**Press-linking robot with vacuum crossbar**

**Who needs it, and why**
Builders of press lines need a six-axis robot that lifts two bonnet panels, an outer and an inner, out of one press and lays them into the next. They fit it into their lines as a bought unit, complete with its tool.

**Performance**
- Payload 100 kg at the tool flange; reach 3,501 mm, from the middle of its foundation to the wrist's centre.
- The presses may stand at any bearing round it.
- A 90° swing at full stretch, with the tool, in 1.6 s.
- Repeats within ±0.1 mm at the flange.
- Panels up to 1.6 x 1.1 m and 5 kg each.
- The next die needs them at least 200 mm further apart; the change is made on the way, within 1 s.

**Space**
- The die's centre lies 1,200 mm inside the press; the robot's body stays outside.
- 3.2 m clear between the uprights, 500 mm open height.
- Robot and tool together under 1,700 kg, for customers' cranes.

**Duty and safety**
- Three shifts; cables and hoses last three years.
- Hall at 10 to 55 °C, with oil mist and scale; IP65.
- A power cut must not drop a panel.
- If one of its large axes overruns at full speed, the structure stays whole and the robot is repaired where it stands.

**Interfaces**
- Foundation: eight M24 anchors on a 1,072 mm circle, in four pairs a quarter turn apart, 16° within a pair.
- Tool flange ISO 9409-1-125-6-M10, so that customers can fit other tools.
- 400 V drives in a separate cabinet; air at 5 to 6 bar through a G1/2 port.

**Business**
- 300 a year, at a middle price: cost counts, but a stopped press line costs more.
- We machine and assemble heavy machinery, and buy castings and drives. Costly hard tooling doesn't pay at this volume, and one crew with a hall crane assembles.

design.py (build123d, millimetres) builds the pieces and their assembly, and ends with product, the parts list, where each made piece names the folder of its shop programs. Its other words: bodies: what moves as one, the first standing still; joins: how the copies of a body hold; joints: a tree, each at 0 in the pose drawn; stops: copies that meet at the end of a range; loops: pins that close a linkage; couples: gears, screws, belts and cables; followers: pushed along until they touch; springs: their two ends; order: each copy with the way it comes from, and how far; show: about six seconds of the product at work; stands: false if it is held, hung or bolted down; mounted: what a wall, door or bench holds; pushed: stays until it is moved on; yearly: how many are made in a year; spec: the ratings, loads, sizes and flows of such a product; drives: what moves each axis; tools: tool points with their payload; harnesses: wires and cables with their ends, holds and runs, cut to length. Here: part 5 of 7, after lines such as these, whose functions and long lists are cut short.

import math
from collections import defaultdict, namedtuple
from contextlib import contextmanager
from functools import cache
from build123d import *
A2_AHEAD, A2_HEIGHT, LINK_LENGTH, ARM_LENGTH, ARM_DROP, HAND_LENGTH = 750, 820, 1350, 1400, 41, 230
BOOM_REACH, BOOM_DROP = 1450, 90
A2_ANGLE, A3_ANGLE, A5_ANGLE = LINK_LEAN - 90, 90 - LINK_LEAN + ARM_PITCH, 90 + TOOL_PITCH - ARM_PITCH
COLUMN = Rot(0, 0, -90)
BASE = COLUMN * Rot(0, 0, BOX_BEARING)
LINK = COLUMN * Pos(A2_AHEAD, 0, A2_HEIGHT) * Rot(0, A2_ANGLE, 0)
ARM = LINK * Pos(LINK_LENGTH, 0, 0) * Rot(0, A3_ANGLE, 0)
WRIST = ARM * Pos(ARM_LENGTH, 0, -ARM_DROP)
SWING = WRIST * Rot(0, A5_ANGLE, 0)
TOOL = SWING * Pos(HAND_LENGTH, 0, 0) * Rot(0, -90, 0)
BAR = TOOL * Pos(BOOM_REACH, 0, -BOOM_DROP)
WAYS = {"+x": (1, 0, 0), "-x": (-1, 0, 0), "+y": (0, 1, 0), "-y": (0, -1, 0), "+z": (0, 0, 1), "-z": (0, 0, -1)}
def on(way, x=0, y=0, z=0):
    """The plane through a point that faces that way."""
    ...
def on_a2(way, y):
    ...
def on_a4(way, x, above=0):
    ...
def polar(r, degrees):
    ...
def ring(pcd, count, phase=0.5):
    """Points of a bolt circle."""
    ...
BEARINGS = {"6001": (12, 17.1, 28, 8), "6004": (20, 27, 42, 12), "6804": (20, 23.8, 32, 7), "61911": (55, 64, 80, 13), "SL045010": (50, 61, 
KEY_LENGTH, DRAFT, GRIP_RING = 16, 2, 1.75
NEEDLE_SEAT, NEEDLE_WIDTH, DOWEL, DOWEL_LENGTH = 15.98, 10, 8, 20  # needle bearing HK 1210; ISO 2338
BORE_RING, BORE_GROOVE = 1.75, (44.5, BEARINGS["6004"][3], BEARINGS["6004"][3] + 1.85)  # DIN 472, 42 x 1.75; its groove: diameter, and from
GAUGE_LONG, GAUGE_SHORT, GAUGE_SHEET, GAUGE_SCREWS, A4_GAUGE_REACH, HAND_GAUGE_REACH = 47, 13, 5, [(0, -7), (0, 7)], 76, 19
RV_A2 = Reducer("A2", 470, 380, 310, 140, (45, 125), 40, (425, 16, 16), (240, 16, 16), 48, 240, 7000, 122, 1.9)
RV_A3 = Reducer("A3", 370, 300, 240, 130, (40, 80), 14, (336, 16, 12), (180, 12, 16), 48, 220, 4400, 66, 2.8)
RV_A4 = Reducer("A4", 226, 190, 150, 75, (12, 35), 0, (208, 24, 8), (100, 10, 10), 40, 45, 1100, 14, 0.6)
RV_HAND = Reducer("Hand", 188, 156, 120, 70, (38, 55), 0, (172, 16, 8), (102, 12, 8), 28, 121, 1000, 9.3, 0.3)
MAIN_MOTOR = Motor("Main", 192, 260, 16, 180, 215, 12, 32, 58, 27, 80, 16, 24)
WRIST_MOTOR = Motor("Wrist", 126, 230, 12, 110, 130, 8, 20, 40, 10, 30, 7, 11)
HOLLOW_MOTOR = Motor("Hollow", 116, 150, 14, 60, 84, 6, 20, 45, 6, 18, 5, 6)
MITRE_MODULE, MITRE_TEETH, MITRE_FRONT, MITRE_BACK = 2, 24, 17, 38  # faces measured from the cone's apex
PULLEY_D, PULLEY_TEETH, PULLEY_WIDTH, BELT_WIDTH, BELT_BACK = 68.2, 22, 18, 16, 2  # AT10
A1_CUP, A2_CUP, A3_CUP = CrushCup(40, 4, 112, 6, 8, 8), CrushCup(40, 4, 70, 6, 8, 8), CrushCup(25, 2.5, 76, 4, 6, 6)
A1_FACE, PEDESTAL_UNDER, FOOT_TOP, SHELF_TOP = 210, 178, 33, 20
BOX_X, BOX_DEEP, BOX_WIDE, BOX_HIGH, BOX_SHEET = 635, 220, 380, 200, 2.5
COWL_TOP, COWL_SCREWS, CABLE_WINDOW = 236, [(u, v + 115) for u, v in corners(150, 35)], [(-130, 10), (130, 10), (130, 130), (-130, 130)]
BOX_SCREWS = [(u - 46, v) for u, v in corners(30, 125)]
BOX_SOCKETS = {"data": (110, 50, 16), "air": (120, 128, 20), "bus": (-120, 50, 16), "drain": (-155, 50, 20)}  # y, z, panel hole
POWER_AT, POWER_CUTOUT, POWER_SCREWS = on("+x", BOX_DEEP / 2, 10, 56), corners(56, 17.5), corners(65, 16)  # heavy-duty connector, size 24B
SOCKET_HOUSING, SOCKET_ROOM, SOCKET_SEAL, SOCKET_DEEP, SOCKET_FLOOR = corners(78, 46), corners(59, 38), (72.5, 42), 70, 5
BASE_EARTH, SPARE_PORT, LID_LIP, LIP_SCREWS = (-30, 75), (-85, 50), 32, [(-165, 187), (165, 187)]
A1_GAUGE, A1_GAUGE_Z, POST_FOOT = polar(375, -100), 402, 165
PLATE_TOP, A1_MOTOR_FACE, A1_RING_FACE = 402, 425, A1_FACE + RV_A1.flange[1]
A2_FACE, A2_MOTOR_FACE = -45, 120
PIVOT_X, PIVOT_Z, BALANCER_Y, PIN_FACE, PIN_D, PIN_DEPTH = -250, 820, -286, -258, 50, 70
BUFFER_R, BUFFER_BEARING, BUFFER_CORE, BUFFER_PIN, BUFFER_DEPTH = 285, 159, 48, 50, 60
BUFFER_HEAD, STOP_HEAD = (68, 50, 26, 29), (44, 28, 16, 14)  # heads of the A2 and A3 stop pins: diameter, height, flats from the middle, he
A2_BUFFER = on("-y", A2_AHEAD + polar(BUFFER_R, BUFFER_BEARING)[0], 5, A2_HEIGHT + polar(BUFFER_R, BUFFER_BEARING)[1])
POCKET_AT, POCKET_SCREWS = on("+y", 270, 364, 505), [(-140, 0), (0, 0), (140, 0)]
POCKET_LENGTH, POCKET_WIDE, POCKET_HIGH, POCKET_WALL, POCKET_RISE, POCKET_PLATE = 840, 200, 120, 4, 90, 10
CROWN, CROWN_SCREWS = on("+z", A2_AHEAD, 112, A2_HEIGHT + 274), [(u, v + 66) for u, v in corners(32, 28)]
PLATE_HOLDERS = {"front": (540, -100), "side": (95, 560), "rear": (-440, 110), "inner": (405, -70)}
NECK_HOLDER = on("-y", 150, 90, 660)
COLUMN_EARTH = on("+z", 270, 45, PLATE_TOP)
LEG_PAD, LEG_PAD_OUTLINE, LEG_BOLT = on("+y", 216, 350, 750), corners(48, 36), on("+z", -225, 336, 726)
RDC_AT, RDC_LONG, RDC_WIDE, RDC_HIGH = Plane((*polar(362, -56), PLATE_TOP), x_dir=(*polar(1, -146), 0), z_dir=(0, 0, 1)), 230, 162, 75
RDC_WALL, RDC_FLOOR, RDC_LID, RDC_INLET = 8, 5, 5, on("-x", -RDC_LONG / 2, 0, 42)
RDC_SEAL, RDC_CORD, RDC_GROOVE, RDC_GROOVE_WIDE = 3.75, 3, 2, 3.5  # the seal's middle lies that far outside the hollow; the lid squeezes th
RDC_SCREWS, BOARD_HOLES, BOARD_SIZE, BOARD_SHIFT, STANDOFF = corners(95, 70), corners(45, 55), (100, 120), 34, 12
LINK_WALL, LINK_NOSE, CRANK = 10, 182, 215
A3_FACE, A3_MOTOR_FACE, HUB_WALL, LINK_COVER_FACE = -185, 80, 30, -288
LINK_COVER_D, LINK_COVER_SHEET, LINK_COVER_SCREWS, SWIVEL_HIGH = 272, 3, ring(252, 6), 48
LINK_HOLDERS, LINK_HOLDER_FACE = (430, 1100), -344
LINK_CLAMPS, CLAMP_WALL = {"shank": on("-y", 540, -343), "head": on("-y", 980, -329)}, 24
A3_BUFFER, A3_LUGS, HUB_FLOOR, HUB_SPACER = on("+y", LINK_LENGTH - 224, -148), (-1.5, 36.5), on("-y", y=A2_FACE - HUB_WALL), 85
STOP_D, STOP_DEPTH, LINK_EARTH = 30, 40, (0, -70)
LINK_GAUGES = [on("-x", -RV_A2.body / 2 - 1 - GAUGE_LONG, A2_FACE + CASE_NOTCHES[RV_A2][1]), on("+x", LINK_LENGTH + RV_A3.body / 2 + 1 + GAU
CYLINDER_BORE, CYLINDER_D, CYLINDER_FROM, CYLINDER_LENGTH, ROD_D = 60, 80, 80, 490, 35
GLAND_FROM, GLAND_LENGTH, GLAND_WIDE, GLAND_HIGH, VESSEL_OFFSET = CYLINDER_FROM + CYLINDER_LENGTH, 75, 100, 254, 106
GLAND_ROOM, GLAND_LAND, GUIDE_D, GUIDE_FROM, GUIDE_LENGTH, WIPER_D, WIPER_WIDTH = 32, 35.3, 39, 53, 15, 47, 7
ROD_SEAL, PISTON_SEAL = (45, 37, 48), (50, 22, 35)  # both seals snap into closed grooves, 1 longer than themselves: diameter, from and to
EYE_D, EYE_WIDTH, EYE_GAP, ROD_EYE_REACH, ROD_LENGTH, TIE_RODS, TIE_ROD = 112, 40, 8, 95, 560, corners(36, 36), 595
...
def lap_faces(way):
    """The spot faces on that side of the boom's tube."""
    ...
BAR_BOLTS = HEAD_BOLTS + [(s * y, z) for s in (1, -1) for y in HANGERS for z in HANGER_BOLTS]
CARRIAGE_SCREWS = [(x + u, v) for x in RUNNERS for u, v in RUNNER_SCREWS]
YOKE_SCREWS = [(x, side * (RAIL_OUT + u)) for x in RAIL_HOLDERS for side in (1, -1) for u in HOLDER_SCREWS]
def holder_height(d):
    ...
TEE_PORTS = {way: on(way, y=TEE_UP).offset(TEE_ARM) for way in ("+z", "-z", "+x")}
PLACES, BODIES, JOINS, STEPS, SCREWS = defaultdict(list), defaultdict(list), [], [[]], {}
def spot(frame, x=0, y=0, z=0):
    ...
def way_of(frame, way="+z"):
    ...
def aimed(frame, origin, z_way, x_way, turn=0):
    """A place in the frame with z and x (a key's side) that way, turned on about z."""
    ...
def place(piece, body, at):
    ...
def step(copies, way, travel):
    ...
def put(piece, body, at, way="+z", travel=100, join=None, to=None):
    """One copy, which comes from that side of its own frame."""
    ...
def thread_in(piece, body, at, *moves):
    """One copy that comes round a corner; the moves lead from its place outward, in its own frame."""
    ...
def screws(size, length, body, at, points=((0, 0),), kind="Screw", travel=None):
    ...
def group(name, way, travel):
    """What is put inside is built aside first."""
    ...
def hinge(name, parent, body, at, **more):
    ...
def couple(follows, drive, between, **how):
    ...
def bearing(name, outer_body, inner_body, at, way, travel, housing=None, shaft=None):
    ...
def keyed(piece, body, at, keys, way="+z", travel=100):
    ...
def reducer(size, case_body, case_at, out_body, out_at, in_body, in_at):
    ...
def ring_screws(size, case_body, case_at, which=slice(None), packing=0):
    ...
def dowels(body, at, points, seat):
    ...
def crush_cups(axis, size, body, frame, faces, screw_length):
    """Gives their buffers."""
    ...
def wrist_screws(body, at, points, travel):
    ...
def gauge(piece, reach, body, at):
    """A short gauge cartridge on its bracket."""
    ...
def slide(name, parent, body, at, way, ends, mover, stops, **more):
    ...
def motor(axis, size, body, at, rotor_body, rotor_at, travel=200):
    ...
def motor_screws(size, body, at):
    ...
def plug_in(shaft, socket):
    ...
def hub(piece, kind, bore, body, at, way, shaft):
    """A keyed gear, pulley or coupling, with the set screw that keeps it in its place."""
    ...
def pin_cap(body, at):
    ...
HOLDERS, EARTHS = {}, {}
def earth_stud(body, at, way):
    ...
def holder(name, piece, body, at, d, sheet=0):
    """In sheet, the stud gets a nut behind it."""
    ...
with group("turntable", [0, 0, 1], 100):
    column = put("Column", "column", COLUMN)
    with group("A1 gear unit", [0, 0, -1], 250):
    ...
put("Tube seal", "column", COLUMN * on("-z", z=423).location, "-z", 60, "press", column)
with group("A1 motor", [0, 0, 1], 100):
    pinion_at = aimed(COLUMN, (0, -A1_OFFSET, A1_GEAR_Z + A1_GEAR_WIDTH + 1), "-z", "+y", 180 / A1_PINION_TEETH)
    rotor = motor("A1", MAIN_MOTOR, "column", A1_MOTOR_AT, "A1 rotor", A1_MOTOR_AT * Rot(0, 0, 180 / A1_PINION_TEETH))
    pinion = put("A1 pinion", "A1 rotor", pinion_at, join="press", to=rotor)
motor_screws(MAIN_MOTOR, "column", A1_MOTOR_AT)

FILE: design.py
BOX, RDC = BASE * Pos(BOX_X, 0, SHELF_TOP), COLUMN * RDC_AT.location
with group("cable cowl", way_of(BOX, "+x"), 300):
    cowl = put("Cable cowl", "base", aimed(BOX, (-BOX_DEEP / 2, 0, (COWL_TOP - SHELF_TOP) / 2), "-x", "+z"))
    for y, z in COWL_SCREWS:
        put("Clinch nut", "base", BOX * on("-x", -BOX_DEEP / 2 - BOX_SHEET, y, z).location, travel=10, join="press", to=cowl)
with group("connector box", [0, 0, 1], 30):
    box = put("Connector box", "base", BOX)
    for side in lid_screws(BOX_WIDE):
        put("Clinch nut", "base", BOX * side.location * on("-z", z=-BOX_SHEET).location, travel=10, join="press", to=box)
    for y, z in LIP_SCREWS:
        put("Clinch nut", "base", BOX * on("-x", BOX_DEEP / 2 - BOX_SHEET, y, z).location, travel=10, join="press", to=box)
screws(8, 16, "base", BOX * Pos(0, 0, BOX_SHEET), BOX_SCREWS)
earth_stud("base", BOX * Pos(*BASE_EARTH), "-x")
put("Blanking cap", "base", BOX * on("+x", BOX_DEEP / 2, *SPARE_PORT).location, travel=20)
put("Lock ring M20", "base", BOX * on("-x", BOX_DEEP / 2 - BOX_SHEET, *SPARE_PORT).location, travel=20)
screws(5, 8, "base", BOX * on("+x", BOX_SHEET - BOX_DEEP / 2).location, COWL_SCREWS, "Button screw")
for name, (y, z, d) in BOX_SOCKETS.items():
    put(f"{name.capitalize()} socket", "base", BOX * on("+x", BOX_DEEP / 2, y, z).location, travel=30)
    put(f"Lock ring M{d}", "base", BOX * on("-x", BOX_DEEP / 2 - BOX_SHEET, y, z).location, travel=20)
POWER = BOX * POWER_AT.location
put("Power socket", "base", POWER, travel=30)
SOCKET_BACK = POWER * Pos(0, 0, -BOX_SHEET - SOCKET_DEEP)
with group("socket housing", way_of(POWER, "-z"), 30):
    put("Socket housing", "base", SOCKET_BACK)
    put("Socket gland", "base", SOCKET_BACK * on("-z").location, travel=20)
    put("Lock ring M63", "base", SOCKET_BACK * Pos(0, 0, SOCKET_FLOOR))
    put("Socket seal", "base", SOCKET_BACK * Pos(0, 0, SOCKET_DEEP - RDC_GROOVE), travel=20)
screws(4, 16, "base", POWER * Pos(0, 0, 4), POWER_SCREWS)
box = put("Resolver box", "column", RDC, travel=30)
for x, y in BOARD_HOLES:
    put("Standoff", "column", RDC * Pos(BOARD_SHIFT + x, y), join="press", to=box)
put("Resolver board", "column", RDC * Pos(BOARD_SHIFT, 0, STANDOFF))
screws(3, 6, "column", RDC * Pos(BOARD_SHIFT, 0, STANDOFF + 1.6), BOARD_HOLES)
RDC_GLAND = RDC * RDC_INLET.location
put("Box gland", "column", RDC_GLAND, travel=15)
put("Lock ring M32", "column", RDC_GLAND * on("-z", z=-RDC_WALL).location, travel=20)

# ---------------------------------------------------------------- A2 and the link arm
A2_CASE, A2_MOTOR_AT = COLUMN * on_a2("+y", A2_FACE).location, aimed(COLUMN, (A2_AHEAD, A2_MOTOR_FACE, A2_HEIGHT), "-y", "-x")
carrier, sun = reducer(RV_A2, "column", A2_CASE, "link", LINK * on("+y", y=A2_FACE).location, "A2 rotor", A2_CASE * Rot(0, 0, 180))
ring_screws(RV_A2, "column", A2_CASE)
for side in COLUMN_PLUGS:
    put("Oil plug", "column", COLUMN * side.location, travel=20)
put("Long gauge cartridge", "column", COLUMN * Pos(*A1_GAUGE, A1_GAUGE_Z), travel=50)
put("Thread plug", "column", COLUMN * CROWN.location, travel=20)
put("Thread plug", "column", COLUMN * LEG_BOLT.location, travel=20)
earth_stud("column", COLUMN * COLUMN_EARTH.location, "+x")
screws(6, 12, "column", COLUMN * CROWN.location, CROWN_SCREWS, "Button screw")  # they close the threads for a user's equipment
plug_in(motor("A2", MAIN_MOTOR, "column", A2_MOTOR_AT, "A2 rotor", A2_MOTOR_AT, 320), sun)
motor_screws(MAIN_MOTOR, "column", A2_MOTOR_AT)
A2_STOP, A3_STOP = COLUMN * A2_BUFFER.location * Rot(0, 0, BUFFER_BEARING), LINK * A3_BUFFER.location * Rot(0, 0, 180)
with group("A2 stop", way_of(A2_STOP), 100):
    put("Buffer pin", "column", A2_STOP, join="press", to=column)
    crush_cups("A2", A2_CUP, "column", A2_STOP, head_flats(BUFFER_HEAD), 16)
link = put("Link arm", "link", LINK, "-y", 150)
screws(16, 60, "link", LINK * HUB_FLOOR.location, ring(*RV_A2.bolts[:2]))
for side in LINK_GAUGES:
    put("Long gauge cartridge", "link", LINK * side.location, travel=50)
put("Spacer bolt", "link", LINK * HUB_FLOOR.location, travel=20)
earth_stud("link", LINK * HUB_FLOOR.location * Pos(*LINK_EARTH), "+x")
for name, side in reversed(LINK_CLAMPS.items()):
    at = LINK * side.location * on("-z", z=-CLAMP_WALL).location
    HOLDERS[name] = thread_in("Inner clamp", "link", at, (0, 0, 50), (-side.origin.X - 340, 0, 0)), at * Pos(0, 0, holder_height(THIN_CONDUIT))
    screws(10, 35, "link", LINK * side.location, kind="Button screw")
holder("hub", "Thin conduit holder", "link", LINK * HUB_FLOOR.offset(HUB_SPACER).location, THIN_CONDUIT)
with group("A3 stop", way_of(LINK, "+y"), 100):
    put("Stop pin", "link", A3_STOP, join="press", to=link)
    crush_cups("A3", A3_CUP, "link", A3_STOP, head_flats(STOP_HEAD), 12)
hinge("A2", "column", "link", A2_CASE, range=[-120 - A2_ANGLE, 70 - A2_ANGLE])
hinge("A2 rotor", "column", "A2 rotor", A2_MOTOR_AT)
couple("A2 rotor", "A2", [sun, carrier], ratio=-RV_A2.ratio, unit=True)
with group("fork pocket", way_of(COLUMN, "+y"), 100):
    plate = put("Pocket plate", "column", COLUMN * POCKET_AT.location)
    put("Fork pocket", "column", COLUMN * Pos(POCKET_AT.origin) * Pos(0, POCKET_PLATE + POCKET_WIDE / 2, POCKET_RISE), "+y", join="weld", to=plate)  # MAG fillet welds
screws(16, 35, "column", COLUMN * POCKET_AT.offset(POCKET_PLATE).location, POCKET_SCREWS)

# ---------------------------------------------------------------- counterbalance
PIVOT, CRANK_PIN = COLUMN * on("-y", PIVOT_X, PIN_FACE, PIVOT_Z).location, LINK * on("-y", 0, PIN_FACE, CRANK).location
PULL = CRANK_PIN.position - PIVOT.position
BALANCER = Plane(spot(PIVOT, z=PIN_FACE - BALANCER_Y), x_dir=Vector(way_of(COLUMN, "+y")).cross(PULL), z_dir=PULL).location
ROD_EYE_AT = BALANCER * on("-z", z=PULL.length).location
ROD_AT = BALANCER * Pos(0, 0, PULL.length - ROD_EYE_REACH - ROD_LENGTH)
for body, at, casting in (("column", PIVOT, column), ("link", CRANK_PIN, link)):
    put("Balancer pin", body, at, join="press", to=casting)
    put("Spacer ring", body, at)
with group("counterbalance", way_of(PIVOT), 120):
    foot = put("Cylinder foot", "cylinder", BALANCER)
    bearing("SL045010", "cylinder", "column", PIVOT * Pos(0, 0, EYE_GAP), "+z", 60, foot)
    put("Breather", "cylinder", BALANCER * BREATHER.location, travel=20)
    put("Cylinder tube", "cylinder", BALANCER * Pos(0, 0, CYLINDER_FROM))
    with group("piston", way_of(BALANCER), 520):
        put("Piston rod", "rod", ROD_AT)
        with group("piston with its O-ring", way_of(BALANCER, "-z"), 50):
            piston = put("Piston", "rod", ROD_AT * Pos(0, 0, -PISTON_LENGTH))
            put("Piston O-ring", "rod", ROD_AT * Pos(0, 0, sum(PISTON_GROOVE[1:]) / 2 - PISTON_LENGTH), travel=20)
        screws(20, 50, "rod", ROD_AT * on("-z", z=20 - PISTON_LENGTH).location, travel=80)
        put("Piston seal", "rod", ROD_AT * Pos(0, 0, PISTON_SEAL[1] - PISTON_LENGTH), travel=600, join="press", to=piston)
    with group("gland", way_of(BALANCER), 250):
        GLAND = BALANCER * Pos(0, 0, GLAND_FROM)
        gland = put("Gland block", "cylinder", GLAND)
        put("Rod bush", "cylinder", GLAND * Pos(0, 0, GUIDE_FROM), join="press", to=gland)
        put("Rod seal", "cylinder", GLAND * on("-z", z=ROD_SEAL[2]).location, join="press", to=gland)
        put("Rod wiper", "cylinder", GLAND * Pos(0, 0, GLAND_LENGTH - WIPER_WIDTH), join="press", to=gland)
        put("Gland O-ring", "cylinder", GLAND * Pos(0, 0, 0.95), "-z")
        for piece, way, x in (("Test coupling", "+x", GLAND_HIGH / 2), ("Rupture plug", "-x", -GLAND_HIGH / 2)):
            put(piece, "cylinder", GLAND * on(way, x, 0, GALLERY).location, travel=20)
    step([place("Tie rod", "cylinder", GLAND * Pos(x, y, GLAND_LENGTH + 14)) for x, y in TIE_RODS], way_of(BALANCER), 600)
    step([place("Nut M12", "cylinder", GLAND * Pos(x, y, GLAND_LENGTH)) for x, y in TIE_RODS], way_of(BALANCER), 30)
    for x in (VESSEL_OFFSET, -VESSEL_OFFSET):
        put("Accumulator", "cylinder", GLAND * on("-z", x, 0, -4).location, travel=30)
    put("Rod stud", "rod", ROD_AT * Pos(0, 0, ROD_LENGTH + 35))
    rod_eye = put("Rod eye", "rod", ROD_EYE_AT, "-z")
    bearing("SL045010", "rod", "link", CRANK_PIN * Pos(0, 0, EYE_GAP), "+z", 60, rod_eye)
pin_cap("column", PIVOT)
pin_cap("link", CRANK_PIN)
hinge("balancer swing", "column", "cylinder", PIVOT * Pos(0, 0, PIN_FACE - BALANCER_Y))
STROKE = [CYLINDER_FROM + PISTON_LENGTH + ROD_LENGTH + ROD_EYE_REACH - PULL.length, GLAND_FROM - PISTON_SOCKET + ROD_LENGTH + ROD_EYE_REACH - PULL.length]
slide("balancer stroke", "cylinder", "rod", GLAND, "+z", STROKE, piston, (foot, gland))

# ---------------------------------------------------------------- A3 and the forearm
A3_CASE, A3_MOTOR_AT = ARM * on("+y", y=A3_FACE).location, ARM * on("-y", y=A3_MOTOR_FACE).location
A4_SHAFT = aimed(ARM, (A4_SHAFT_FROM, 0, A4_SHAFT_UP - ARM_DROP), "+x", "-z")
A5_SHAFT = aimed(ARM, (A5_SHAFT_FROM, 0, -ARM_DROP), "+x", "-y")
A4_MOTOR_AT, A5_MOTOR_AT = (aimed(ARM, (ARM_REAR - MOTOR_PLATE, 0, up - ARM_DROP), "+x", "-z") for up in (A4_MOTOR_UP, 0))
with group("forearm", way_of(ARM, "+y"), 150):
    forearm = put("Forearm", "forearm", ARM)
    put("A3 input seal", "forearm", ARM * on("-y", y=-42).location, join="press", to=forearm)
    carrier, sun = reducer(RV_A3, "forearm", A3_CASE, "link", LINK * on("+y", LINK_LENGTH, A3_FACE).location, "A3 rotor", A3_CASE)
    ring_screws(RV_A3, "forearm", A3_CASE)
    plug_in(motor("A3", MAIN_MOTOR, "forearm", A3_MOTOR_AT, "A3 rotor", A3_MOTOR_AT), sun)
    motor_screws(MAIN_MOTOR, "forearm", A3_MOTOR_AT)
    for side in ARM_PLUGS:
        put("Oil plug", "forearm", ARM * side.location, travel=20)
    put("Cable grommet", "forearm", ARM * Pos(*A6_CABLE_HOLE, GROMMET_FROM), travel=60, join="press", to=forearm)
    earth_stud("forearm", ARM * ARM_EARTH.location, "-y")
screws(16, 60, "link", LINK * on("-y", LINK_LENGTH, A3_FACE - HUB_WALL).location, ring(*RV_A3.bolts[:2]))
LINK_COVER = LINK * on("-y", LINK_LENGTH, LINK_COVER_FACE).location
with group("link cover", way_of(LINK_COVER), 60):
    put("Link cover", "link", LINK_COVER)
    put("Conduit gland", "link", LINK_COVER * Pos(0, 0, LINK_COVER_SHEET))
    put("Lock ring M63", "link", LINK_COVER * on("-z").location)
screws(6, 12, "link", LINK_COVER * Pos(0, 0, LINK_COVER_SHEET), LINK_COVER_SCREWS, "Button screw")
hinge("A3", "link", "forearm", A3_CASE, range=[-117 - A3_ANGLE, 152 - A3_ANGLE])
hinge("A3 rotor", "forearm", "A3 rotor", A3_MOTOR_AT)
couple("A3 rotor", "A3", [sun, carrier], ratio=-RV_A3.ratio, unit=True)

# ---------------------------------------------------------------- rear motors and drive shafts
for piece, deep, up in (("A4 shaft seal", A4_SEAL_DEEP, A4_SHAFT_UP), ("Coupling seal", 10, 0)):
    put(piece, "forearm", ARM * on_a4("-x", ARM_REAR + deep, up).location, travel=40, join="press", to=forearm)
_, inner = bearing("6004", "forearm", "A4 shaft", ARM * A4_SEAT.at.location, "+z", 40, forearm)
put("Bore circlip", "forearm", ARM * A4_SEAT.at.offset(BORE_GROOVE[1]).location, travel=20, join="snap", to=forearm)
a4_shaft = put("Drive shaft", "A4 shaft", A4_SHAFT, travel=720)
JOINS.append([inner, a4_shaft, "press"])
TRANSFER_AT = A4_SHAFT * Pos(0, 0, TRANSFER_X - A4_SHAFT_FROM)
put("Grip ring", "A4 shaft", TRANSFER_AT * Pos(0, 0, SPUR_WIDTH), "-z", 40, "press", a4_shaft)
put("Key for 20 shaft", "A4 shaft", A4_SHAFT * Pos(0, 0, DRIVE_SHAFT_KEYS[0]), "+x", 20, "press", a4_shaft)
driven = put("Transfer gear", "A4 shaft", TRANSFER_AT, "-z", join="press", to=a4_shaft)
put("Grip ring", "A4 shaft", TRANSFER_AT * Pos(0, 0, -GRIP_RING), "-z", 20, "press", a4_shaft)
REAR_PLATE = ARM * on_a4("+x", ARM_REAR - MOTOR_PLATE).location
dowels("forearm", ARM * on_a4("-x", ARM_REAR).location, [(u, -v) for u, v in MOTOR_PLATE_DOWELS], forearm)
put("Motor plate", "forearm", REAR_PLATE, "-z")
for side in MOTOR_PLATE_PLUGS:
    put("Oil plug", "forearm", REAR_PLATE * side.location, travel=20)
screws(8, 50, "forearm", REAR_PLATE * on("-z", z=10).location, [(u, -v) for u, v in MOTOR_PLATE_SCREWS], travel=70)
with group("A4 motor", way_of(ARM, "-x"), 100):
    rotor_at = A4_MOTOR_AT * Rot(0, 0, 180 / TRANSFER_TEETH)
    rotor = motor("A4", WRIST_MOTOR, "forearm", A4_MOTOR_AT, "A4 rotor", rotor_at)
    driver = hub("Motor gear", "Motor gear", WRIST_MOTOR.shaft, "A4 rotor", rotor_at * Pos(0, 0, TRANSFER_X - ARM_REAR + MOTOR_PLATE), "+z", rotor)
motor_screws(WRIST_MOTOR, "forearm", A4_MOTOR_AT)
with group("A5 motor", way_of(ARM, "-x"), 100):
    rotor = motor("A5", WRIST_MOTOR, "forearm", A5_MOTOR_AT, "A5 shaft", A5_SHAFT * Pos(0, 0, ARM_REAR - MOTOR_PLATE - A5_SHAFT_FROM))
    rear_coupling = hub("Coupling", "Coupling", 20, "A5 shaft", A5_SHAFT * Pos(0, 0, COUPLING_GRIP - COUPLING), "+z", rotor)
motor_screws(WRIST_MOTOR, "forearm", A5_MOTOR_AT)
with group("A5 drive shaft", way_of(A5_SHAFT), 720):
    a5_shaft = keyed("Drive shaft", "A5 shaft", A5_SHAFT, [(20, DRIVE_SHAFT_KEYS[0])])
plug_in(a5_shaft, rear_coupling)
STEADY = ARM * on_a4("+x", STEADY_X).location
dowels("forearm", STEADY, STEADY_DOWEL, forearm)
DRIVE_SHAFTS, couplings = (("A4 shaft", A4_SHAFT, a4_shaft), ("A5 shaft", A5_SHAFT, a5_shaft)), []
with group("steady plate", way_of(STEADY), 200):
    plate = put("Steady plate", "forearm", STEADY)
    for (body, _, shaft), p in zip(DRIVE_SHAFTS, STEADY_SHAFTS):
        bearing("6804", "forearm", body, STEADY * Pos(*p), "-z", 20, plate, shaft)
screws(6, 25, "forearm", STEADY * Pos(0, 0, STEADY_THICK), STEADY_SCREWS)
for body, at, shaft in DRIVE_SHAFTS:
    put("Key for 20 shaft", body, at * Pos(0, 0, DRIVE_SHAFT_KEYS[1]), "+x", 20, "press", shaft)
    couplings.append(hub("Reducing coupling", "Coupling", 20, body, at * Pos(0, 0, DRIVE_SHAFT - COUPLING_GRIP), "+z", shaft))
a4_coupling, a5_coupling = couplings

# ---------------------------------------------------------------- extension, wrist housing, A6 motor and A4
EXTENSION, HOUSING, CARRIER = (ARM * on_a4("+x", x).location for x in (ARM_FRONT, EXTENSION_FRONT, CARRIER_FROM))
A6_SHAFT, A4_CASE = aimed(ARM, (HOLLOW_SHAFT_FROM, 0, -ARM_DROP), "+x", "-y"), ARM * on_a4("-x", A4_FACE).location
dowels("forearm", EXTENSION, ARM_DOWEL, forearm)
STEPS[-1].append({"put": [place("Arm extension", "forearm", EXTENSION)], "path": [[far * v for v in way_of(EXTENSION, way)] for way, far in (("+z", 50), ("+y", 6), ("+z", 150))]})
wrist_screws("forearm", EXTENSION * Pos(0, 0, INNER_FLANGE), ARM_BOLTS, 220)
dowels("forearm", HOUSING, HOUSING_DOWEL, "Arm extension-1")
put("Wrist housing", "forearm", HOUSING)
wrist_screws("forearm", HOUSING * Pos(0, 0, INNER_FLANGE), HOUSING_BOLTS, 320)
put("Short plug", "forearm", HOUSING * HOUSING_DRAIN.location, travel=20)
screws(6, 12, "forearm", HOUSING * HOUSING_DRAIN.location, DRAIN_SCREW, "Button screw")
with group("motor carrier", way_of(CARRIER), 360):
    motor_carrier = put("Motor carrier", "forearm", CARRIER)
    PINION_AT, BRIDGE = A4_SHAFT * Pos(0, 0, PINION_SHAFT_FROM - A4_SHAFT_FROM), CARRIER * Pos(0, 0, CARRIER_FLOOR)
    with group("pinion shaft", way_of(CARRIER, "-z"), 100):
        shaft = put("Pinion shaft", "A4 shaft", PINION_AT)
        bearing("6001", "forearm", "A4 shaft", CARRIER * Pos(0, A4_SHAFT_UP, PINION_BEARING - BEARINGS["6001"][3]), "+z", 60, motor_carrier, shaft)
        put("Pinion spacer", "A4 shaft", CARRIER * Pos(0, A4_SHAFT_UP, PINION_BEARING), travel=60)
        put("Key for 12 shaft", "A4 shaft", PINION_AT * Pos(0, 0, *PINION_SHAFT_KEYS), "+x", 20, "press", shaft)
    put("Pinion seal", "forearm", CARRIER * Pos(0, A4_SHAFT_UP, 1), "-z", 260, "press", motor_carrier)
    pinion = put("A4 pinion", "A4 shaft", PINION_AT * Pos(0, 0, PINION_FROM), join="press", to=shaft)
    put("Circlip", "A4 shaft", PINION_AT * Pos(0, 0, PINION_TO), travel=20, join="snap", to=shaft)
    dowels("forearm", BRIDGE, BRIDGE_DOWELS, motor_carrier)
    with group("pinion bridge", way_of(BRIDGE), 60):
        bridge = put("Pinion bridge", "forearm", BRIDGE)
        put("Needle bearing", "forearm", BRIDGE * Pos(0, A4_SHAFT_UP, BRIDGE_LEGS), travel=20, join="press", to=bridge)
    screws(6, 35, "forearm", BRIDGE * Pos(0, 0, BRIDGE_HIGH - 12), BRIDGE_SCREWS)
    plug_in(shaft, a4_coupling)
    a6_rotor = motor("A6", HOLLOW_MOTOR, "forearm", CARRIER, "A6 shaft", A6_SHAFT * Pos(0, 0, HOLLOW_MOTOR.shaft_length), 260)
    screws(6, 25, "forearm", CARRIER * Pos(0, 0, CARRIER_FLOOR - 7), ring(HOLLOW_MOTOR.pcd, 4))
    put("Spindle seal", "A6 shaft", A6_SHAFT * Pos(0, 0, -END_FLOAT - SHAFT_NOSE), join="press", to=a6_rotor)  # keeps the A4 gears' oil out of the motor's room
    put("Needle bearing", "A6 shaft", A6_SHAFT * Pos(0, 0, -END_FLOAT - NEEDLE_WIDTH), join="press", to=a6_rotor)  # steadies the A5 shaft, which runs through the motor
put("Carrier pin", "forearm", HOUSING * CARRIER_SCREWS[1].location, travel=45)
screws(8, 35, "forearm", HOUSING * CARRIER_SCREWS[0].location)
for side in A4_PLUGS:
    put("Wrist plug", "forearm", HOUSING * side.location, travel=20)
with group("A4 gear unit", way_of(CARRIER), 120):
    wheel_at = aimed(ARM, (A4_GEAR_X + SPUR_WIDTH, 0, -ARM_DROP), "-x", "+z", 180 / A4_WHEEL_TEETH)
    carrier, sun = reducer(RV_A4, "forearm", A4_CASE, "fork", A4_CASE, "A4 input", wheel_at * Pos(0, 0, A4_GEAR_X + SPUR_WIDTH - A4_FACE))
    wheel = put("A4 wheel", "A4 input", wheel_at, join="press", to=sun)
ring_screws(RV_A4, "forearm", A4_CASE)
dowels("fork", WRIST * on("+x", NECK).location, NECK_DOWELS, carrier)
NECK_BEARING = WRIST * NECK_SEAT.at.location

with group("fork", way_of(A6_SHAFT), 200):
    fork = put("Wrist fork", "fork", WRIST)
    _, inner = bearing("6004", "fork", "A6 shaft", NECK_BEARING, "+z", 40, fork)
    put("Bore circlip", "fork", NECK_BEARING * Pos(0, 0, BORE_GROOVE[1]), travel=20, join="snap", to=fork)
    with group("A6 hollow shaft", way_of(A6_SHAFT), 450):
        shaft = put("Hollow shaft", "A6 shaft", A6_SHAFT, join="press", to=inner)
        put("Grip ring", "A6 shaft", NECK_BEARING * Pos(0, 0, -GRIP_RING), "-z", 120, "press", shaft)
        put("Key for 20 shaft", "A6 shaft", A6_SHAFT * Pos(0, 0, HOLLOW_SHAFT_KEYS[1]), "+x", 20, "press", shaft)
        a6_driver = hub("Mitre gear 20", "Mitre gear", 20, "A6 shaft", aimed(WRIST, (A6_APEX, 0, 0), "-x", "-y"), "-z", shaft)
        put("Needle bearing", "A6 shaft", A6_SHAFT * Pos(0, 0, HOLLOW_SHAFT - SHAFT_NOSE), travel=20, join="press", to=shaft)
        put("Spindle seal", "A6 shaft", A6_SHAFT * Pos(0, 0, HOLLOW_SHAFT - 3), travel=20, join="press", to=shaft)
    put("Grip ring", "A6 shaft", NECK_BEARING * Pos(0, 0, BEARINGS["6004"][3]), "+z", 200, "press", shaft)
    put("Key for 20 shaft", "A6 shaft", A6_SHAFT * Pos(0, 0, HOLLOW_SHAFT_KEYS[0]), "+x", 20, "press", shaft)
plug_in(shaft, a6_rotor)
wrist_screws("fork", WRIST * NECK_FLOOR.location, ring(*RV_A4.bolts[:2]), 260)
for side in FORK_PLUGS:
    put("Wrist plug", "fork", WRIST * side.location, travel=20)
for side in FORK_SCREWS:
    screws(6, 12, "fork", WRIST * side.location, kind="Button screw")  # they close the threads for a user's equipment
hinge("A4", "forearm", "fork", ARM * on_a4("+x", A4_FACE).location, range=[-350, 350], after={"conduit stroke": COLLAR_STROKE})  # to wind round the arm, the conduit draws its reserve out of the hood
hinge("A4 input", "forearm", "A4 input", wheel_at)
hinge("A4 shaft", "forearm", "A4 shaft", A4_SHAFT)
hinge("A4 rotor", "forearm", "A4 rotor", A4_MOTOR_AT)
couple("A4 input", "A4", [sun, carrier], ratio=-RV_A4.ratio, unit=True)
couple("A4 shaft", "A4 input", [pinion, wheel], ratio=A4_WHEEL_TEETH / A4_PINION_TEETH)
couple("A4 rotor", "A4 shaft", [driver, driven], ratio=-1)


# ---------------------------------------------------------------- wrist
def cartridge(body, frame, face, turning, piece, keys, key_way, turn):
    """A spindle in two bearings, with its mitre gear, which goes in as one."""
    at, spindle_at = frame * face.location, frame * Plane(face.origin, x_dir=WAYS[key_way], z_dir=face.z_dir).location * Rot(0, 0, turn)
    with group(f"{turning} cartridge", way_of(at), 200):
        sleeve = put("Cartridge", body, at)
        put("Cartridge seal", body, at * on("-z", z=CARTRIDGE_FROM + 21).location, travel=40, join="press", to=sleeve)
        rings = [bearing("6004", body, turning, at * Pos(0, 0, z), way, 40, sleeve)[1] for z, way in ((CARTRIDGE_FROM, "-z"), (CARTRIDGE_TO - 12, "+z"))]
        shaft = keyed(piece, turning, spindle_at, keys, "-z", 150)
        JOINS.extend([ring, shaft, "press"] for ring in rings)
        gear = hub("Mitre gear 20", "Mitre gear", 20, turning, spindle_at, "-z", shaft)
        if piece == "Hollow spindle":
            put("Spindle seal", turning, spindle_at * Pos(0, 0, SEAL_NOSE + 0.5), "-z", 20, "press", shaft)
    screws(5, 16, body, at * Pos(0, 0, CARTRIDGE_TO), CARTRIDGE_SCREWS)
    return shaft, gear, spindle_at


HALF_TOOTH = 180 / MITRE_TEETH
with group("A5 inner shaft", way_of(A5_SHAFT), 620):
    inner_shaft = keyed("Inner shaft", "A5 shaft", A5_SHAFT * Pos(0, 0, INNER_SHAFT_FROM - A5_SHAFT_FROM), [(12, z) for z in INNER_SHAFT_KEYS])
    a5_driver = hub("Mitre gear 12", "Mitre gear", 12, "A5 shaft", aimed(WRIST, (A5_APEX, 0, 0), "+x", "-y"), "+z", inner_shaft)
plug_in(inner_shaft, a5_coupling)
CROTCH_AT = WRIST * on("+x", CROTCH).location
put("Shim", "A5 shaft", CROTCH_AT * Pos(0, 0, CROTCH_BEARING - SHIM), travel=20)
with group("crotch cover", way_of(CROTCH_AT), 330):
    bearing("6001", "fork", "A5 shaft", CROTCH_AT * Pos(0, 0, CROTCH_BEARING), "-z", 30, put("Crotch cover", "fork", CROTCH_AT), inner_shaft)
    put("Filler plug", "fork", CROTCH_AT * Pos(*CROTCH_PLUG, CROTCH_COVER), travel=20)
screws(5, 16, "fork", CROTCH_AT * Pos(0, 0, CROTCH_COVER - CROTCH_SINK), CROTCH_SCREWS, "Button screw")
caps = [place("Screw cap", "fork", CROTCH_AT * Pos(*p, CROTCH_COVER)) for p in CROTCH_SCREWS]
step(caps, way_of(CROTCH_AT), 30)
JOINS.extend([cap, "Crotch cover-1", "press"] for cap in caps)
for p in A5_BUFFERS:
    put("A5 buffer", "fork", CROTCH_AT * Pos(*p, CROTCH_COVER), travel=20)
a6_cross, a6_cross_gear, A6_CROSS = cartridge("fork", WRIST, on("-y", A6_APEX), "A6 cross", "Short spindle", SHORT_SPINDLE[1], "-x", HALF_TOOTH)
a5_cross, a5_cross_gear, A5_CROSS = cartridge("fork", WRIST, on("-y", A5_APEX), "A5 cross", "Long spindle", LONG_SPINDLE[1], "-x", HALF_TOOTH)
A5_FACE, A6_CASE = on("-y", y=FORK_RIGHT).location, SWING * on("-x", A6_FACE).location
with group("swing housing", way_of(WRIST, "+x"), 250):
    swing = put("Swing housing", "swing", SWING)
    for side, _ in SWING_PLUGS:
        put("Wrist plug", "swing", SWING * side.location, travel=30)
    _, trunnion_ring = bearing("61911", "swing", "fork", SWING * on("-y", y=-53).location, "+z", 60, swing)
    put("Trunnion seal", "swing", SWING * on("+y", y=-76).location, "-z", join="press", to=swing)
    _, a5_sun = reducer(RV_HAND, "swing", SWING * A5_FACE, "fork", WRIST * A5_FACE, "A5 input", SWING * A5_FACE)
    ring_screws(RV_HAND, "swing", SWING * A5_FACE)
    shaft, a6_gear, A6_INPUT = cartridge("swing", SWING, on("+x"), "A6 input", "A6 spindle", A6_SPINDLE[1], "-y", HALF_TOOTH)
    a6_carrier, a6_sun = reducer(RV_HAND, "swing", A6_CASE, "tool", A6_CASE, "A6 input", A6_INPUT * on("-z", z=A6_FACE).location)
    plug_in(shaft, a6_sun)
    ring_screws(RV_HAND, "swing", A6_CASE)
A5_HUB = WRIST * on("+y", y=FORK_RIGHT).location
put("A5 hub", "fork", A5_HUB)
screws(8, 35, "fork", A5_HUB * Pos(0, 0, CHEEK - 11), ring(*RV_HAND.bolts[:2]), travel=60)
screws(6, 20, "fork", A5_HUB * Pos(0, 0, CHEEK - 7), CHEEK_SCREWS, travel=40)
trunnion, trunnion_gear, TRUNNION = cartridge("fork", WRIST, on("-y"), "A6 trunnion", "Hollow spindle", HOLLOW_SPINDLE[1], "+x", -A5_ANGLE)
JOINS.append([trunnion_ring, "Cartridge-4", "press"])
CROSS_AT = TRUNNION * Pos(0, 0, CROSS_SHAFT_FROM)
cross_shaft = keyed("Cross shaft", "A5 input", CROSS_AT, [(12, z) for z in CROSS_SHAFT_KEYS], travel=220)
plug_in(cross_shaft, a5_sun)
PULLEYS = {}
for axis, out, ends in (("A6", A6_PULLEY, ((20, "A6 trunnion", TRUNNION, trunnion), (20, "A6 cross", A6_CROSS, a6_cross))), ("A5", A5_PULLEY, ((12, "A5 input", TRUNNION, cross_shaft), (20, "A5 cross", A5_CROSS, a5_cross)))):
    PULLEYS[axis] = [hub(f"Pulley {d}", "Pulley", d, body, at * Pos(0, 0, out), "+z", shaft) for d, body, at, shaft in ends]
    put(f"{axis} belt", "fork", WRIST * on("-y", y=-out - 1).location)
    at, rise = WRIST * on("-y", IDLER_X[axis], -CARTRIDGE_SEAT, IDLER_UP).location, out - CARTRIDGE_SEAT
    STEPS[-1].append({"put": [place(f"{axis} idler eccentric", "fork", at), place("Idler roller", f"{axis} idler", at * Pos(0, 0, rise))],
                      "path": [[far * v for v in way_of(at, way)] for way, far in (("-y", 6), ("+z", 100))]})
    screws(6, rise + 22, "fork", at * Pos(IDLER_THROW, 0, rise + PULLEY_WIDTH - 7))
    hinge(f"{axis} idler", "fork", f"{axis} idler", at * Pos(0, 0, rise))
BELT_COVER_AT, ROUND_COVER_AT, FLANGE_AT = WRIST * on("-y", y=-BELT_FACE).location, WRIST * on("+y", y=FORK_OUTSIDE).location, SWING * on("+x", A6_FACE).location
dowels("fork", BELT_COVER_AT, BELT_COVER_DOWELS, fork)
with group("belt cover", way_of(BELT_COVER_AT), 80):
    cover = put("Belt cover", "fork", BELT_COVER_AT)
    bearing("6001", "fork", "A5 input", BELT_COVER_AT * Pos(0, 0, 19), "-z", 50, cover, cross_shaft)
screws(5, 35, "fork", BELT_COVER_AT * Pos(0, 0, BELT_COVER - 7), BELT_COVER_SCREWS, travel=50)
put("Port plug", "fork", BELT_COVER_AT * Pos(*TENSION_PORT, BELT_COVER), travel=15, join="press", to=cover)
put("Round cover", "fork", ROUND_COVER_AT)
screws(6, 16, "fork", ROUND_COVER_AT * Pos(0, 0, 3), ROUND_COVER_SCREWS, "Button screw")
tool_flange = put("Tool flange", "tool", FLANGE_AT)
screws(8, 30, "tool", FLANGE_AT * Pos(0, 0, FLANGE_LENGTH - 15), ring(*RV_HAND.bolts[:2]), travel=60)
gauge("Long gauge bracket", A4_GAUGE_REACH, "forearm", HOUSING * A4_GAUGE.location)
gauge("Gauge bracket", HAND_GAUGE_REACH, "fork", WRIST * A5_GAUGE.location)
gauge("Gauge bracket", HAND_GAUGE_REACH, "swing", SWING * A6_GAUGE.location)
hinge("A5", "fork", "swing", WRIST * on("+y").location, range=[-125 - A5_ANGLE, 125 - A5_ANGLE])
hinge("A6", "swing", "tool", FLANGE_AT, range=[-350, 350])
for body, parent, at in (("A5 input", "fork", TRUNNION), ("A5 cross", "fork", A5_CROSS), ("A5 shaft", "fork", A5_SHAFT), ("A6 input", "swing", A6_INPUT), ("A6 trunnion", "swing", TRUNNION), ("A6 cross", "fork", A6_CROSS), ("A6 shaft", "fork", A6_SHAFT)):
    hinge(body, parent, body, at)
couple("A5 input", "A5", [a5_sun, "Hand reducer case-1"], ratio=RV_HAND.ratio - 1, unit=True)
couple("A5 cross", "A5 input", PULLEYS["A5"][::-1], belt="A5 belt-1")
couple("A5 shaft", "A5 cross", [a5_driver, a5_cross_gear], ratio=-1)
couple("A6 input", "A6", [a6_sun, a6_carrier], ratio=RV_HAND.ratio, unit=True)
couple("A6 trunnion", "A6 input", [trunnion_gear, a6_gear], ratio=-1)
couple("A6 cross", "A6 trunnion", PULLEYS["A6"][::-1], belt="A6 belt-1")
couple("A6 shaft", "A6 cross", [a6_driver, a6_cross_gear], ratio=1)

# ---------------------------------------------------------------- dress pack
for name, turn in (("front", 78), ("side", -8), ("rear", -62)):
    holder(name, "Conduit holder", "column", COLUMN * Pos(*PLATE_HOLDERS[name], PLATE_TOP) * Rot(0, 0, turn), CONDUIT)
put("Spacer bolt", "column", COLUMN * Pos(*PLATE_HOLDERS["inner"], PLATE_TOP), travel=20)
holder("inner", "Thin conduit holder", "column", COLUMN * Pos(*PLATE_HOLDERS["inner"], PLATE_TOP + HUB_SPACER) * Rot(0, 0, -70), THIN_CONDUIT)
holder("neck", "Base conduit holder", "column", COLUMN * NECK_HOLDER.location, BASE_CONDUIT)
for x, (name, piece, d) in zip(LINK_HOLDERS, (("low", "Conduit holder", CONDUIT), ("high", "Conduit ring", SLIDE_BORE))):
    holder(name, piece, "link", LINK * on("-y", x, LINK_HOLDER_FACE).location, d)
BAND, WINGS, DECK_AT = ARM * on_a4("+x", BAND_X).location, ARM * Pos(0, 0, BAND_TOP), ARM * Pos(0, 0, DECK)
put("Band bridge", "forearm", BAND, "+y", 200)
screws(8, 25, "forearm", ARM * BAND_PIN.location)
put("Band strap", "forearm", BAND * Rot(0, 0, 180), "+y", 200)
screws(8, 35, "forearm", BAND * on("-y", y=-16).location, [(-BAND_SCREW_Y, 0), (BAND_SCREW_Y, 0)], "Button screw")
for piece, points in (("Valve plate", VALVE_PLATE_SCREWS), ("Outrigger plate", OUTRIGGER_SCREWS)):
    put(piece, "forearm", WINGS)
    screws(8, 20, "forearm", WINGS * Pos(0, 0, WING_SHEET), points, "Button screw")
for piece, at, points in (("Valve terminal", VALVES_AT, VALVE_SCREWS), ("Junction block", JUNCTION_AT, JUNCTION_SCREWS)):
    put(piece, "forearm", ARM * at)
    screws(5, 20, "forearm", ARM * at * Pos(0, 0, 12), points)
for name, piece, d in (("supply", "Conduit holder", CONDUIT), ("motors", "Thin conduit holder", THIN_CONDUIT)):
    holder(name, piece, "forearm", WINGS * Pos(*OUTRIGGER_HOLDERS[name], WING_SHEET) * Rot(0, 0, OUTRIGGER_TURNS[name]), d, WING_SHEET)
with group("hose deck", way_of(DECK_AT), 100):
    put("Hose deck", "forearm", DECK_AT)
    for x, y in HOOD_POSTS:
        put("Hood post", "forearm", DECK_AT * Pos(x, y, DECK_SHEET))
        screws(8, 20, "forearm", DECK_AT * on("-z", x, y).location, kind="Button screw")
    for name, piece, d in (("inlet", "Conduit holder", CONDUIT), ("guide", "Conduit slide", SLIDE_BORE)):
        holder(name, piece, "forearm", DECK_AT * Pos(*DECK_HOLDERS[name], DECK_SHEET), d, DECK_SHEET)
    holder("tail", "Small conduit holder", "forearm", DECK_AT * on("-z", *DECK_HOLDERS["tail"]).location, SMALL_CONDUIT, DECK_SHEET)
    COLLAR = DECK_AT * on("+x", COLLAR_X, DECK_HOLDERS["guide"][1], DECK_SHEET + holder_height(SLIDE_BORE)).location
    with group("collar guide", way_of(DECK_AT), 120):
        collar = put("Spring collar", "collar", COLLAR)
        screws(8, 35, "collar", COLLAR * on("+y", COLLAR_BOLT, 12, COLLAR_LONG / 2).location)
        put("Lock nut M8", "collar", COLLAR * on("-y", COLLAR_BOLT, -12, COLLAR_LONG / 2).location, travel=20)
        step([place("Guide rod", "forearm", COLLAR * Pos(*p, -ROD_SOCKET)) for p in COLLAR_RODS], way_of(COLLAR), 80)
        blocks = [put("Rod block", "forearm", COLLAR * Pos(COLLAR_RODS[0][0], 0, z) * Rot(0, turn, 0), travel=30) for z, turn in ((0, 180), (COLLAR_LONG + COLLAR_STROKE, 0))]
    screws(6, 16, "forearm", DECK_AT * on("-z").location, [(x, -y) for x, y in rod_block_screws()], "Button screw")
screws(10, 25, "forearm", DECK_AT * Pos(0, 0, DECK_SHEET), DECK_SCREWS, "Button screw")
put("Return spring", "forearm", COLLAR * Pos(0, 0, COLLAR_LONG), "+y", 120)
slide("conduit stroke", "forearm", "collar", COLLAR * Pos(*COLLAR_RODS[0]), "+z", [0, COLLAR_STROKE], collar, blocks, holds_by="load")
POSTS = BELT_COVER_AT * Pos(0, 0, BELT_COVER)
put("Hose bracket", "fork", POSTS)
screws(8, 16, "fork", POSTS * Pos(0, 0, BRACKET_SHEET), BRACKET_SCREWS, "Button screw")
holder("wrist", "Conduit guide", "fork", POSTS * Pos(*WRIST_CLAMP, BRACKET_SHEET), CONDUIT, BRACKET_SHEET)
with group("hose deflector", way_of(POSTS), 60):
    bar = put("Deflector bar", "fork", POSTS * Pos(0, 0, DEFLECTOR_OUT))
    put("Deflector sleeve", "fork", POSTS * Pos(0, 0, DEFLECTOR_OUT), "+x", 240, "press", bar)
    for x, way in zip(DEFLECTOR_SLEEVE, ("-x", "+x")):
        put("Grip ring", "fork", POSTS * on(way, x, 0, DEFLECTOR_OUT).location, "+z", 280, "press", bar)
    for x, way in zip(DEFLECTOR_POSTS, ("-x", "+x")):
        put("Deflector post", "fork", POSTS * Pos(x, 0), way)
screws(8, 90, "fork", POSTS * Pos(0, 0, DEFLECTOR_POST), [(x, 0) for x in DEFLECTOR_POSTS])

# ---------------------------------------------------------------- boom and crossbar
BOOM, STAY, ADAPTER_BACK = TOOL * on("+x", z=-BOOM_DROP).location, SWING * STAY_PAD.location, TOOL * on("-x", ADAPTER_REAR, 0, -BOOM_DROP).location
put("Flange dowel", "tool", FLANGE_AT * Pos(*FLANGE_DOWEL, FLANGE_LENGTH - 10), travel=30, join="press", to=tool_flange)
put("Union stay", "swing", STAY, travel=20)
screws(8, 16, "swing", STAY * Pos(0, 0, STAY_SHEET), STAY_SCREWS, "Button screw")
step([place("Union stator", "swing", TOOL), place("Union rotor", "tool", TOOL)], way_of(TOOL, "-z"), 60)
screws(6, 16, "swing", TOOL * on("-y", y=STAY_PAD.origin.Y - STAY_SHEET - 10).location, UNION_SCREWS, "Button screw")
adapter = put("Boom adapter", "tool", TOOL, "-z")
WASHER_SEAT = TOOL * on("-z", z=-UNION_WEB - ADAPTER_FLANGE).location
step([place("Washer M10", "tool", WASHER_SEAT * Pos(*p)) for p in ADAPTER_BOLTS], way_of(WASHER_SEAT), 200)
screws(10, 45, "tool", WASHER_SEAT * Pos(0, 0, FLANGE_WASHER[2]), ADAPTER_BOLTS, travel=200)
put("Adapter cap", "tool", ADAPTER_BACK, travel=20)
screws(8, 16, "tool", ADAPTER_BACK * Pos(0, 0, ADAPTER_CAP), ADAPTER_CAP_SCREWS, "Button screw")
HEAD, BAR_FRONT, BAR_BACK = BAR * on("-x", -BAR_WIDE / 2).location, BAR * on("+x", BAR_WIDE / 2).location, BAR * on("+x", -BAR_WIDE / 2).location
with group("boom", way_of(BOOM), 200):
    root = put("Boom root", "tool", BOOM, join="glue", to=adapter)  # bonded with the bar level, then bolted through
    boom = put("Boom tube", "tool", BOOM * Pos(0, 0, ROOT_FRONT), join="glue", to=root)
    saddles = {name: put("Hose saddle", "tool", aimed(TOOL, (x, 0, -BOOM_DROP), "+x", "+z"), "+z", BOOM_REACH - x, "clamp", boom) for name, x in SADDLES.items()}
    put("Boom head", "tool", HEAD, "-z", join="glue", to=boom)
    for top, under in zip(lap_faces("+y"), lap_faces("-y")):
        screws(8, 110, "tool", BOOM * Pos(0, 0, ROOT_FRONT) * top.location)
        put("Lock nut M8", "tool", BOOM * Pos(0, 0, ROOT_FRONT) * under.location, travel=20)
screws(10, 150, "tool", TOOL * on("+y", 0, 66, -BOOM_DROP).location, [(x, 0) for x in BOOM_BOLTS])
step([place("Lock nut M10", "tool", TOOL * on("-y", x, -66, -BOOM_DROP).location) for x in BOOM_BOLTS], way_of(TOOL, "-y"), 30)
SIDES = {-1: "left", 1: "right"}


def outward(side, z, way="+z"):
    """A place at that height over the bar's middle line, with x toward one of its ends."""
    return aimed(BAR, (0, 0, z), way, "+y" if side > 0 else "-y")


def handed(side, z, thick=0):
    """The same with y forward, for a flat piece that is turned over for the right side."""
    return outward(side, z + thick, "-z") if side > 0 else outward(side, z)


with group("crossbar", way_of(BOOM), 100):
    bar = put("Crossbar", "tool", BAR)
    sleeves = [place("Crush sleeve", "tool", BAR_BACK * Pos(*p)) for p in BAR_BOLTS]
    step(sleeves, way_of(BAR_FRONT), 120)
    JOINS.extend([sleeve, bar, "glue"] for sleeve in sleeves)
    for side in SIDES:
        for z in (BAR_WALL - BAR_HIGH / 2, BAR_HIGH / 2 - BAR_WALL - NUT_STRIP[1]):
            put("Nut strip", "tool", outward(side, z), "+x", BAR_HALF - TRACK_FROM + 10, "glue", bar)
put("Ejector plate", "tool", BAR_FRONT)
screws(8, 130, "tool", HEAD * Pos(0, 0, HEAD_PLATE), HEAD_BOLTS)
MANIFOLD = BAR_FRONT * Pos(0, 0, MANIFOLD_PLATE)
step([place("Bus node", "tool", MANIFOLD), *(place("Ejector", "tool", MANIFOLD * Pos(side * EJECTOR_Y, 0)) for side in SIDES)], way_of(MANIFOLD), 60)
screws(5, 25, "tool", MANIFOLD * Pos(0, 0, 16), [(side * EJECTOR_Y + u, v) for side in SIDES for u, v in EJECTOR_SCREWS] + NODE_SCREWS)

# ---------------------------------------------------------------- side shift: guides, carriages, cylinders and chains
RAILS, SHIFTERS = {}, {}
for side, name in SIDES.items():
    body, guide_at, under = f"{name} tooling", outward(side, -BAR_HIGH / 2, "-z"), outward(side, CARRIAGE_UNDER, "-z")
    put("Guide rail", "tool", guide_at, travel=30)
    screws(4, 20, "tool", guide_at * Pos(0, 0, GUIDE_SIZE - GUIDE_SINK), GUIDE_SCREWS)
    for x in RUNNERS:
        put("Runner", body, guide_at * Pos(x, 0), "+x", TRACK_TO + 60 - x)
    put("Carriage", body, handed(side, CARRIAGE_UNDER, CARRIAGE_SHEET), "+z" if side > 0 else "-z")
    screws(5, 16, body, under, CARRIAGE_SCREWS)

    bolts = [(side * y, z) for y in HANGERS for z in HANGER_BOLTS]
    step([place("Cylinder hanger", "tool", BAR_FRONT * Pos(side * y, 0)) for y in HANGERS], way_of(BAR_FRONT), 30)
    screws(8, 120, "tool", BAR_FRONT * Pos(0, 0, HANGER_SHEET), bolts)
    for piece, z in (("Washer M8", 0), ("Lock nut M8", -1.6)):
        step([place(piece, "tool", BAR_BACK * on("-z", *p, z).location) for p in bolts], way_of(BAR_BACK, "-z"), 30)
    line = handed(side, SHIFT_Z) * Pos(0, SHIFT_OUT)
    caps = [place("Shift cylinder head", "tool", line * Pos(SHIFT_FROM, 0)), place("Shift cylinder cap", "tool", line * Pos(SHIFT_TO, 0) * Rot(0, 180, 0))]
    barrel, shift_rod = place("Shift cylinder tube", "tool", line * on("+x", SHIFT_FROM).location), place("Shift cylinder rod", body, line * Pos(SHIFT_EYE, 0))
    step([*caps, barrel, shift_rod], way_of(BAR, "-z"), 60)
    screws(5, 50, "tool", line * on("+y", y=SHIFT_SQUARE / 2).location, [(x, z) for x in HANGERS for z in SHIFT_SCREWS])
    eye_at = BAR * Pos(SHIFT_OUT, side * SHIFT_EYE)
    screws(8, 35, body, eye_at * on("-z", z=CARRIAGE_UNDER - SHIFT_EYE_WIDE).location)
    put("Lock nut M8", body, eye_at * Pos(0, 0, CARRIAGE_TOP), travel=20)
    slide(f"{name} shift", "tool", body, guide_at * Pos(sum(RUNNERS) / 2, 0, GUIDE_SIZE / 2), "+x", [0, SHIFT], shift_rod, caps)
    holders = {(face, y): put("Rail holder", body, aimed(BAR, (face * RAIL_OUT, side * y, 0), *(("-y", "+x") if face > 0 else ("+y", "-x"))), "+x") for face in (1, -1) for y in RAIL_HOLDERS}
    screws(8, 20, body, under, YOKE_SCREWS, "Button screw")

    frame_at, guard_at, tray_at = outward(side, CHAIN_SEAT), outward(side, CHAIN_SEAT + CHAIN_END_HIGH), under * Pos(0, 0, END_SHEET)
    put("End frame", "tool", handed(side, BAR_HIGH / 2, END_SHEET), "-z" if side > 0 else "+z")
    put("Chain tray", body, under)
    screws(5, 10, body, tray_at, TRAY_SCREWS, "Button screw")
    chain_ends = [place("Chain end", "tool", frame_at), place("Chain end", body, outward(side, CARRIAGE_UNDER))]
    chain = place("Hose chain", body, outward(side, CARRIAGE_UNDER + CHAIN_R) * Rot(90, 0, 0))
    step([chain, *chain_ends], way_of(frame_at, "+x"), 220)
    step([place("Guard spacer", "tool", frame_at * Pos(*p)) for p in END_FRAME_SCREWS], way_of(frame_at), 30)
    put("Chain guard", "tool", guard_at)
    screws(4, 35, "tool", guard_at * Pos(0, 0, END_SHEET), END_FRAME_SCREWS + CHAIN_SCREWS)
    screws(4, 35, body, tray_at, CHAIN_SCREWS)
    for owner, at in (("tool", outward(side, BAR_HIGH / 2, "-z")), (body, outward(side, CARRIAGE_UNDER + CHAIN_END_HIGH))):
        step([place("Lock nut M4", owner, at * Pos(*p)) for p in CHAIN_SCREWS], way_of(at), 20)
    SHIFTERS[side] = {"caps": caps, "by": [barrel, shift_rod], "chain ends": chain_ends}

    for face in (1, -1):
        line = aimed(BAR, (face * RAIL_OUT, 0, 0), "+y" if side > 0 else "-y", "-z")
        put("Rail socket", body, line, travel=60, join="clamp", to=holders[face, RAIL_HOLDERS[0]])
        RAILS[face, side] = line, holders[face, RAIL_HOLDERS[1]]


# ---------------------------------------------------------------- rails, cup arms and cups
def cup_places(face, y, pitch, yaw, arm, hand, depth, back=0):
    """Rail clamp, arm clamp, arm, end clamp, stem clamp and cup. Each pair of clamps lies back to back on its screw."""
    def clamp(size, seat, up, axis):
        x_dir = up.cross(axis)
        return Plane(seat + up * size.r - x_dir * size.bolt, x_dir=x_dir, z_dir=axis)

    swung = Plane(Pos(face * RAIL_OUT, y) * Rot(0, 0, 90 - 90 * face) * Rot(0, pitch, 0))
    seat, along = swung.from_local_coords((RAIL_CLAMP.bolt, 0, -RAIL_CLAMP.r)), swung.from_local_coords(polar(1, yaw)) - swung.origin
    on_rail, on_arm = clamp(RAIL_CLAMP, seat, swung.z_dir, -swung.y_dir), clamp(ARM_CLAMP, seat, -swung.z_dir, along)
    across, down = Vector(0, 0, hand).cross(along).normalized(), Vector(0, 0, -1)
    seat = on_arm.origin + along * (CUP_ARMS[arm] - 32 - back) + across * ARM_CLAMP.r - (across.cross(along * -hand)) * ARM_CLAMP.bolt
    on_end, on_stem = clamp(ARM_CLAMP, seat, -across, along * -hand), clamp(STEM_CLAMP, seat, across, down * hand)
    cup = Plane((on_stem.origin.X, on_stem.origin.Y, -depth), x_dir=(-along.X, -along.Y, 0), z_dir=(0, 0, 1))
    return [BAR * at.location for at in (on_rail, on_arm, on_arm.offset(-16 - back), on_end, on_stem, cup)]


def tee(face, side, y, branch, lean=0):
    """On a rail, with its branch toward the front (1) or the rear; gives the copy, its place, and its mouths."""
    at = aimed(BAR, (face * RAIL_OUT, side * y, 0), *(("-y", "+x") if branch > 0 else ("+y", "-x")), -lean)
    out, back = ("-z", "+z") if branch * side > 0 else ("+z", "-z")
    return put("Rail tee", f"{SIDES[side]} tooling", at, "+y", 20), at, {"out": TEE_PORTS[out], "in": TEE_PORTS[back], "branch": TEE_PORTS["+x"]}


CUP_HOSES, TEES = defaultdict(list), {}
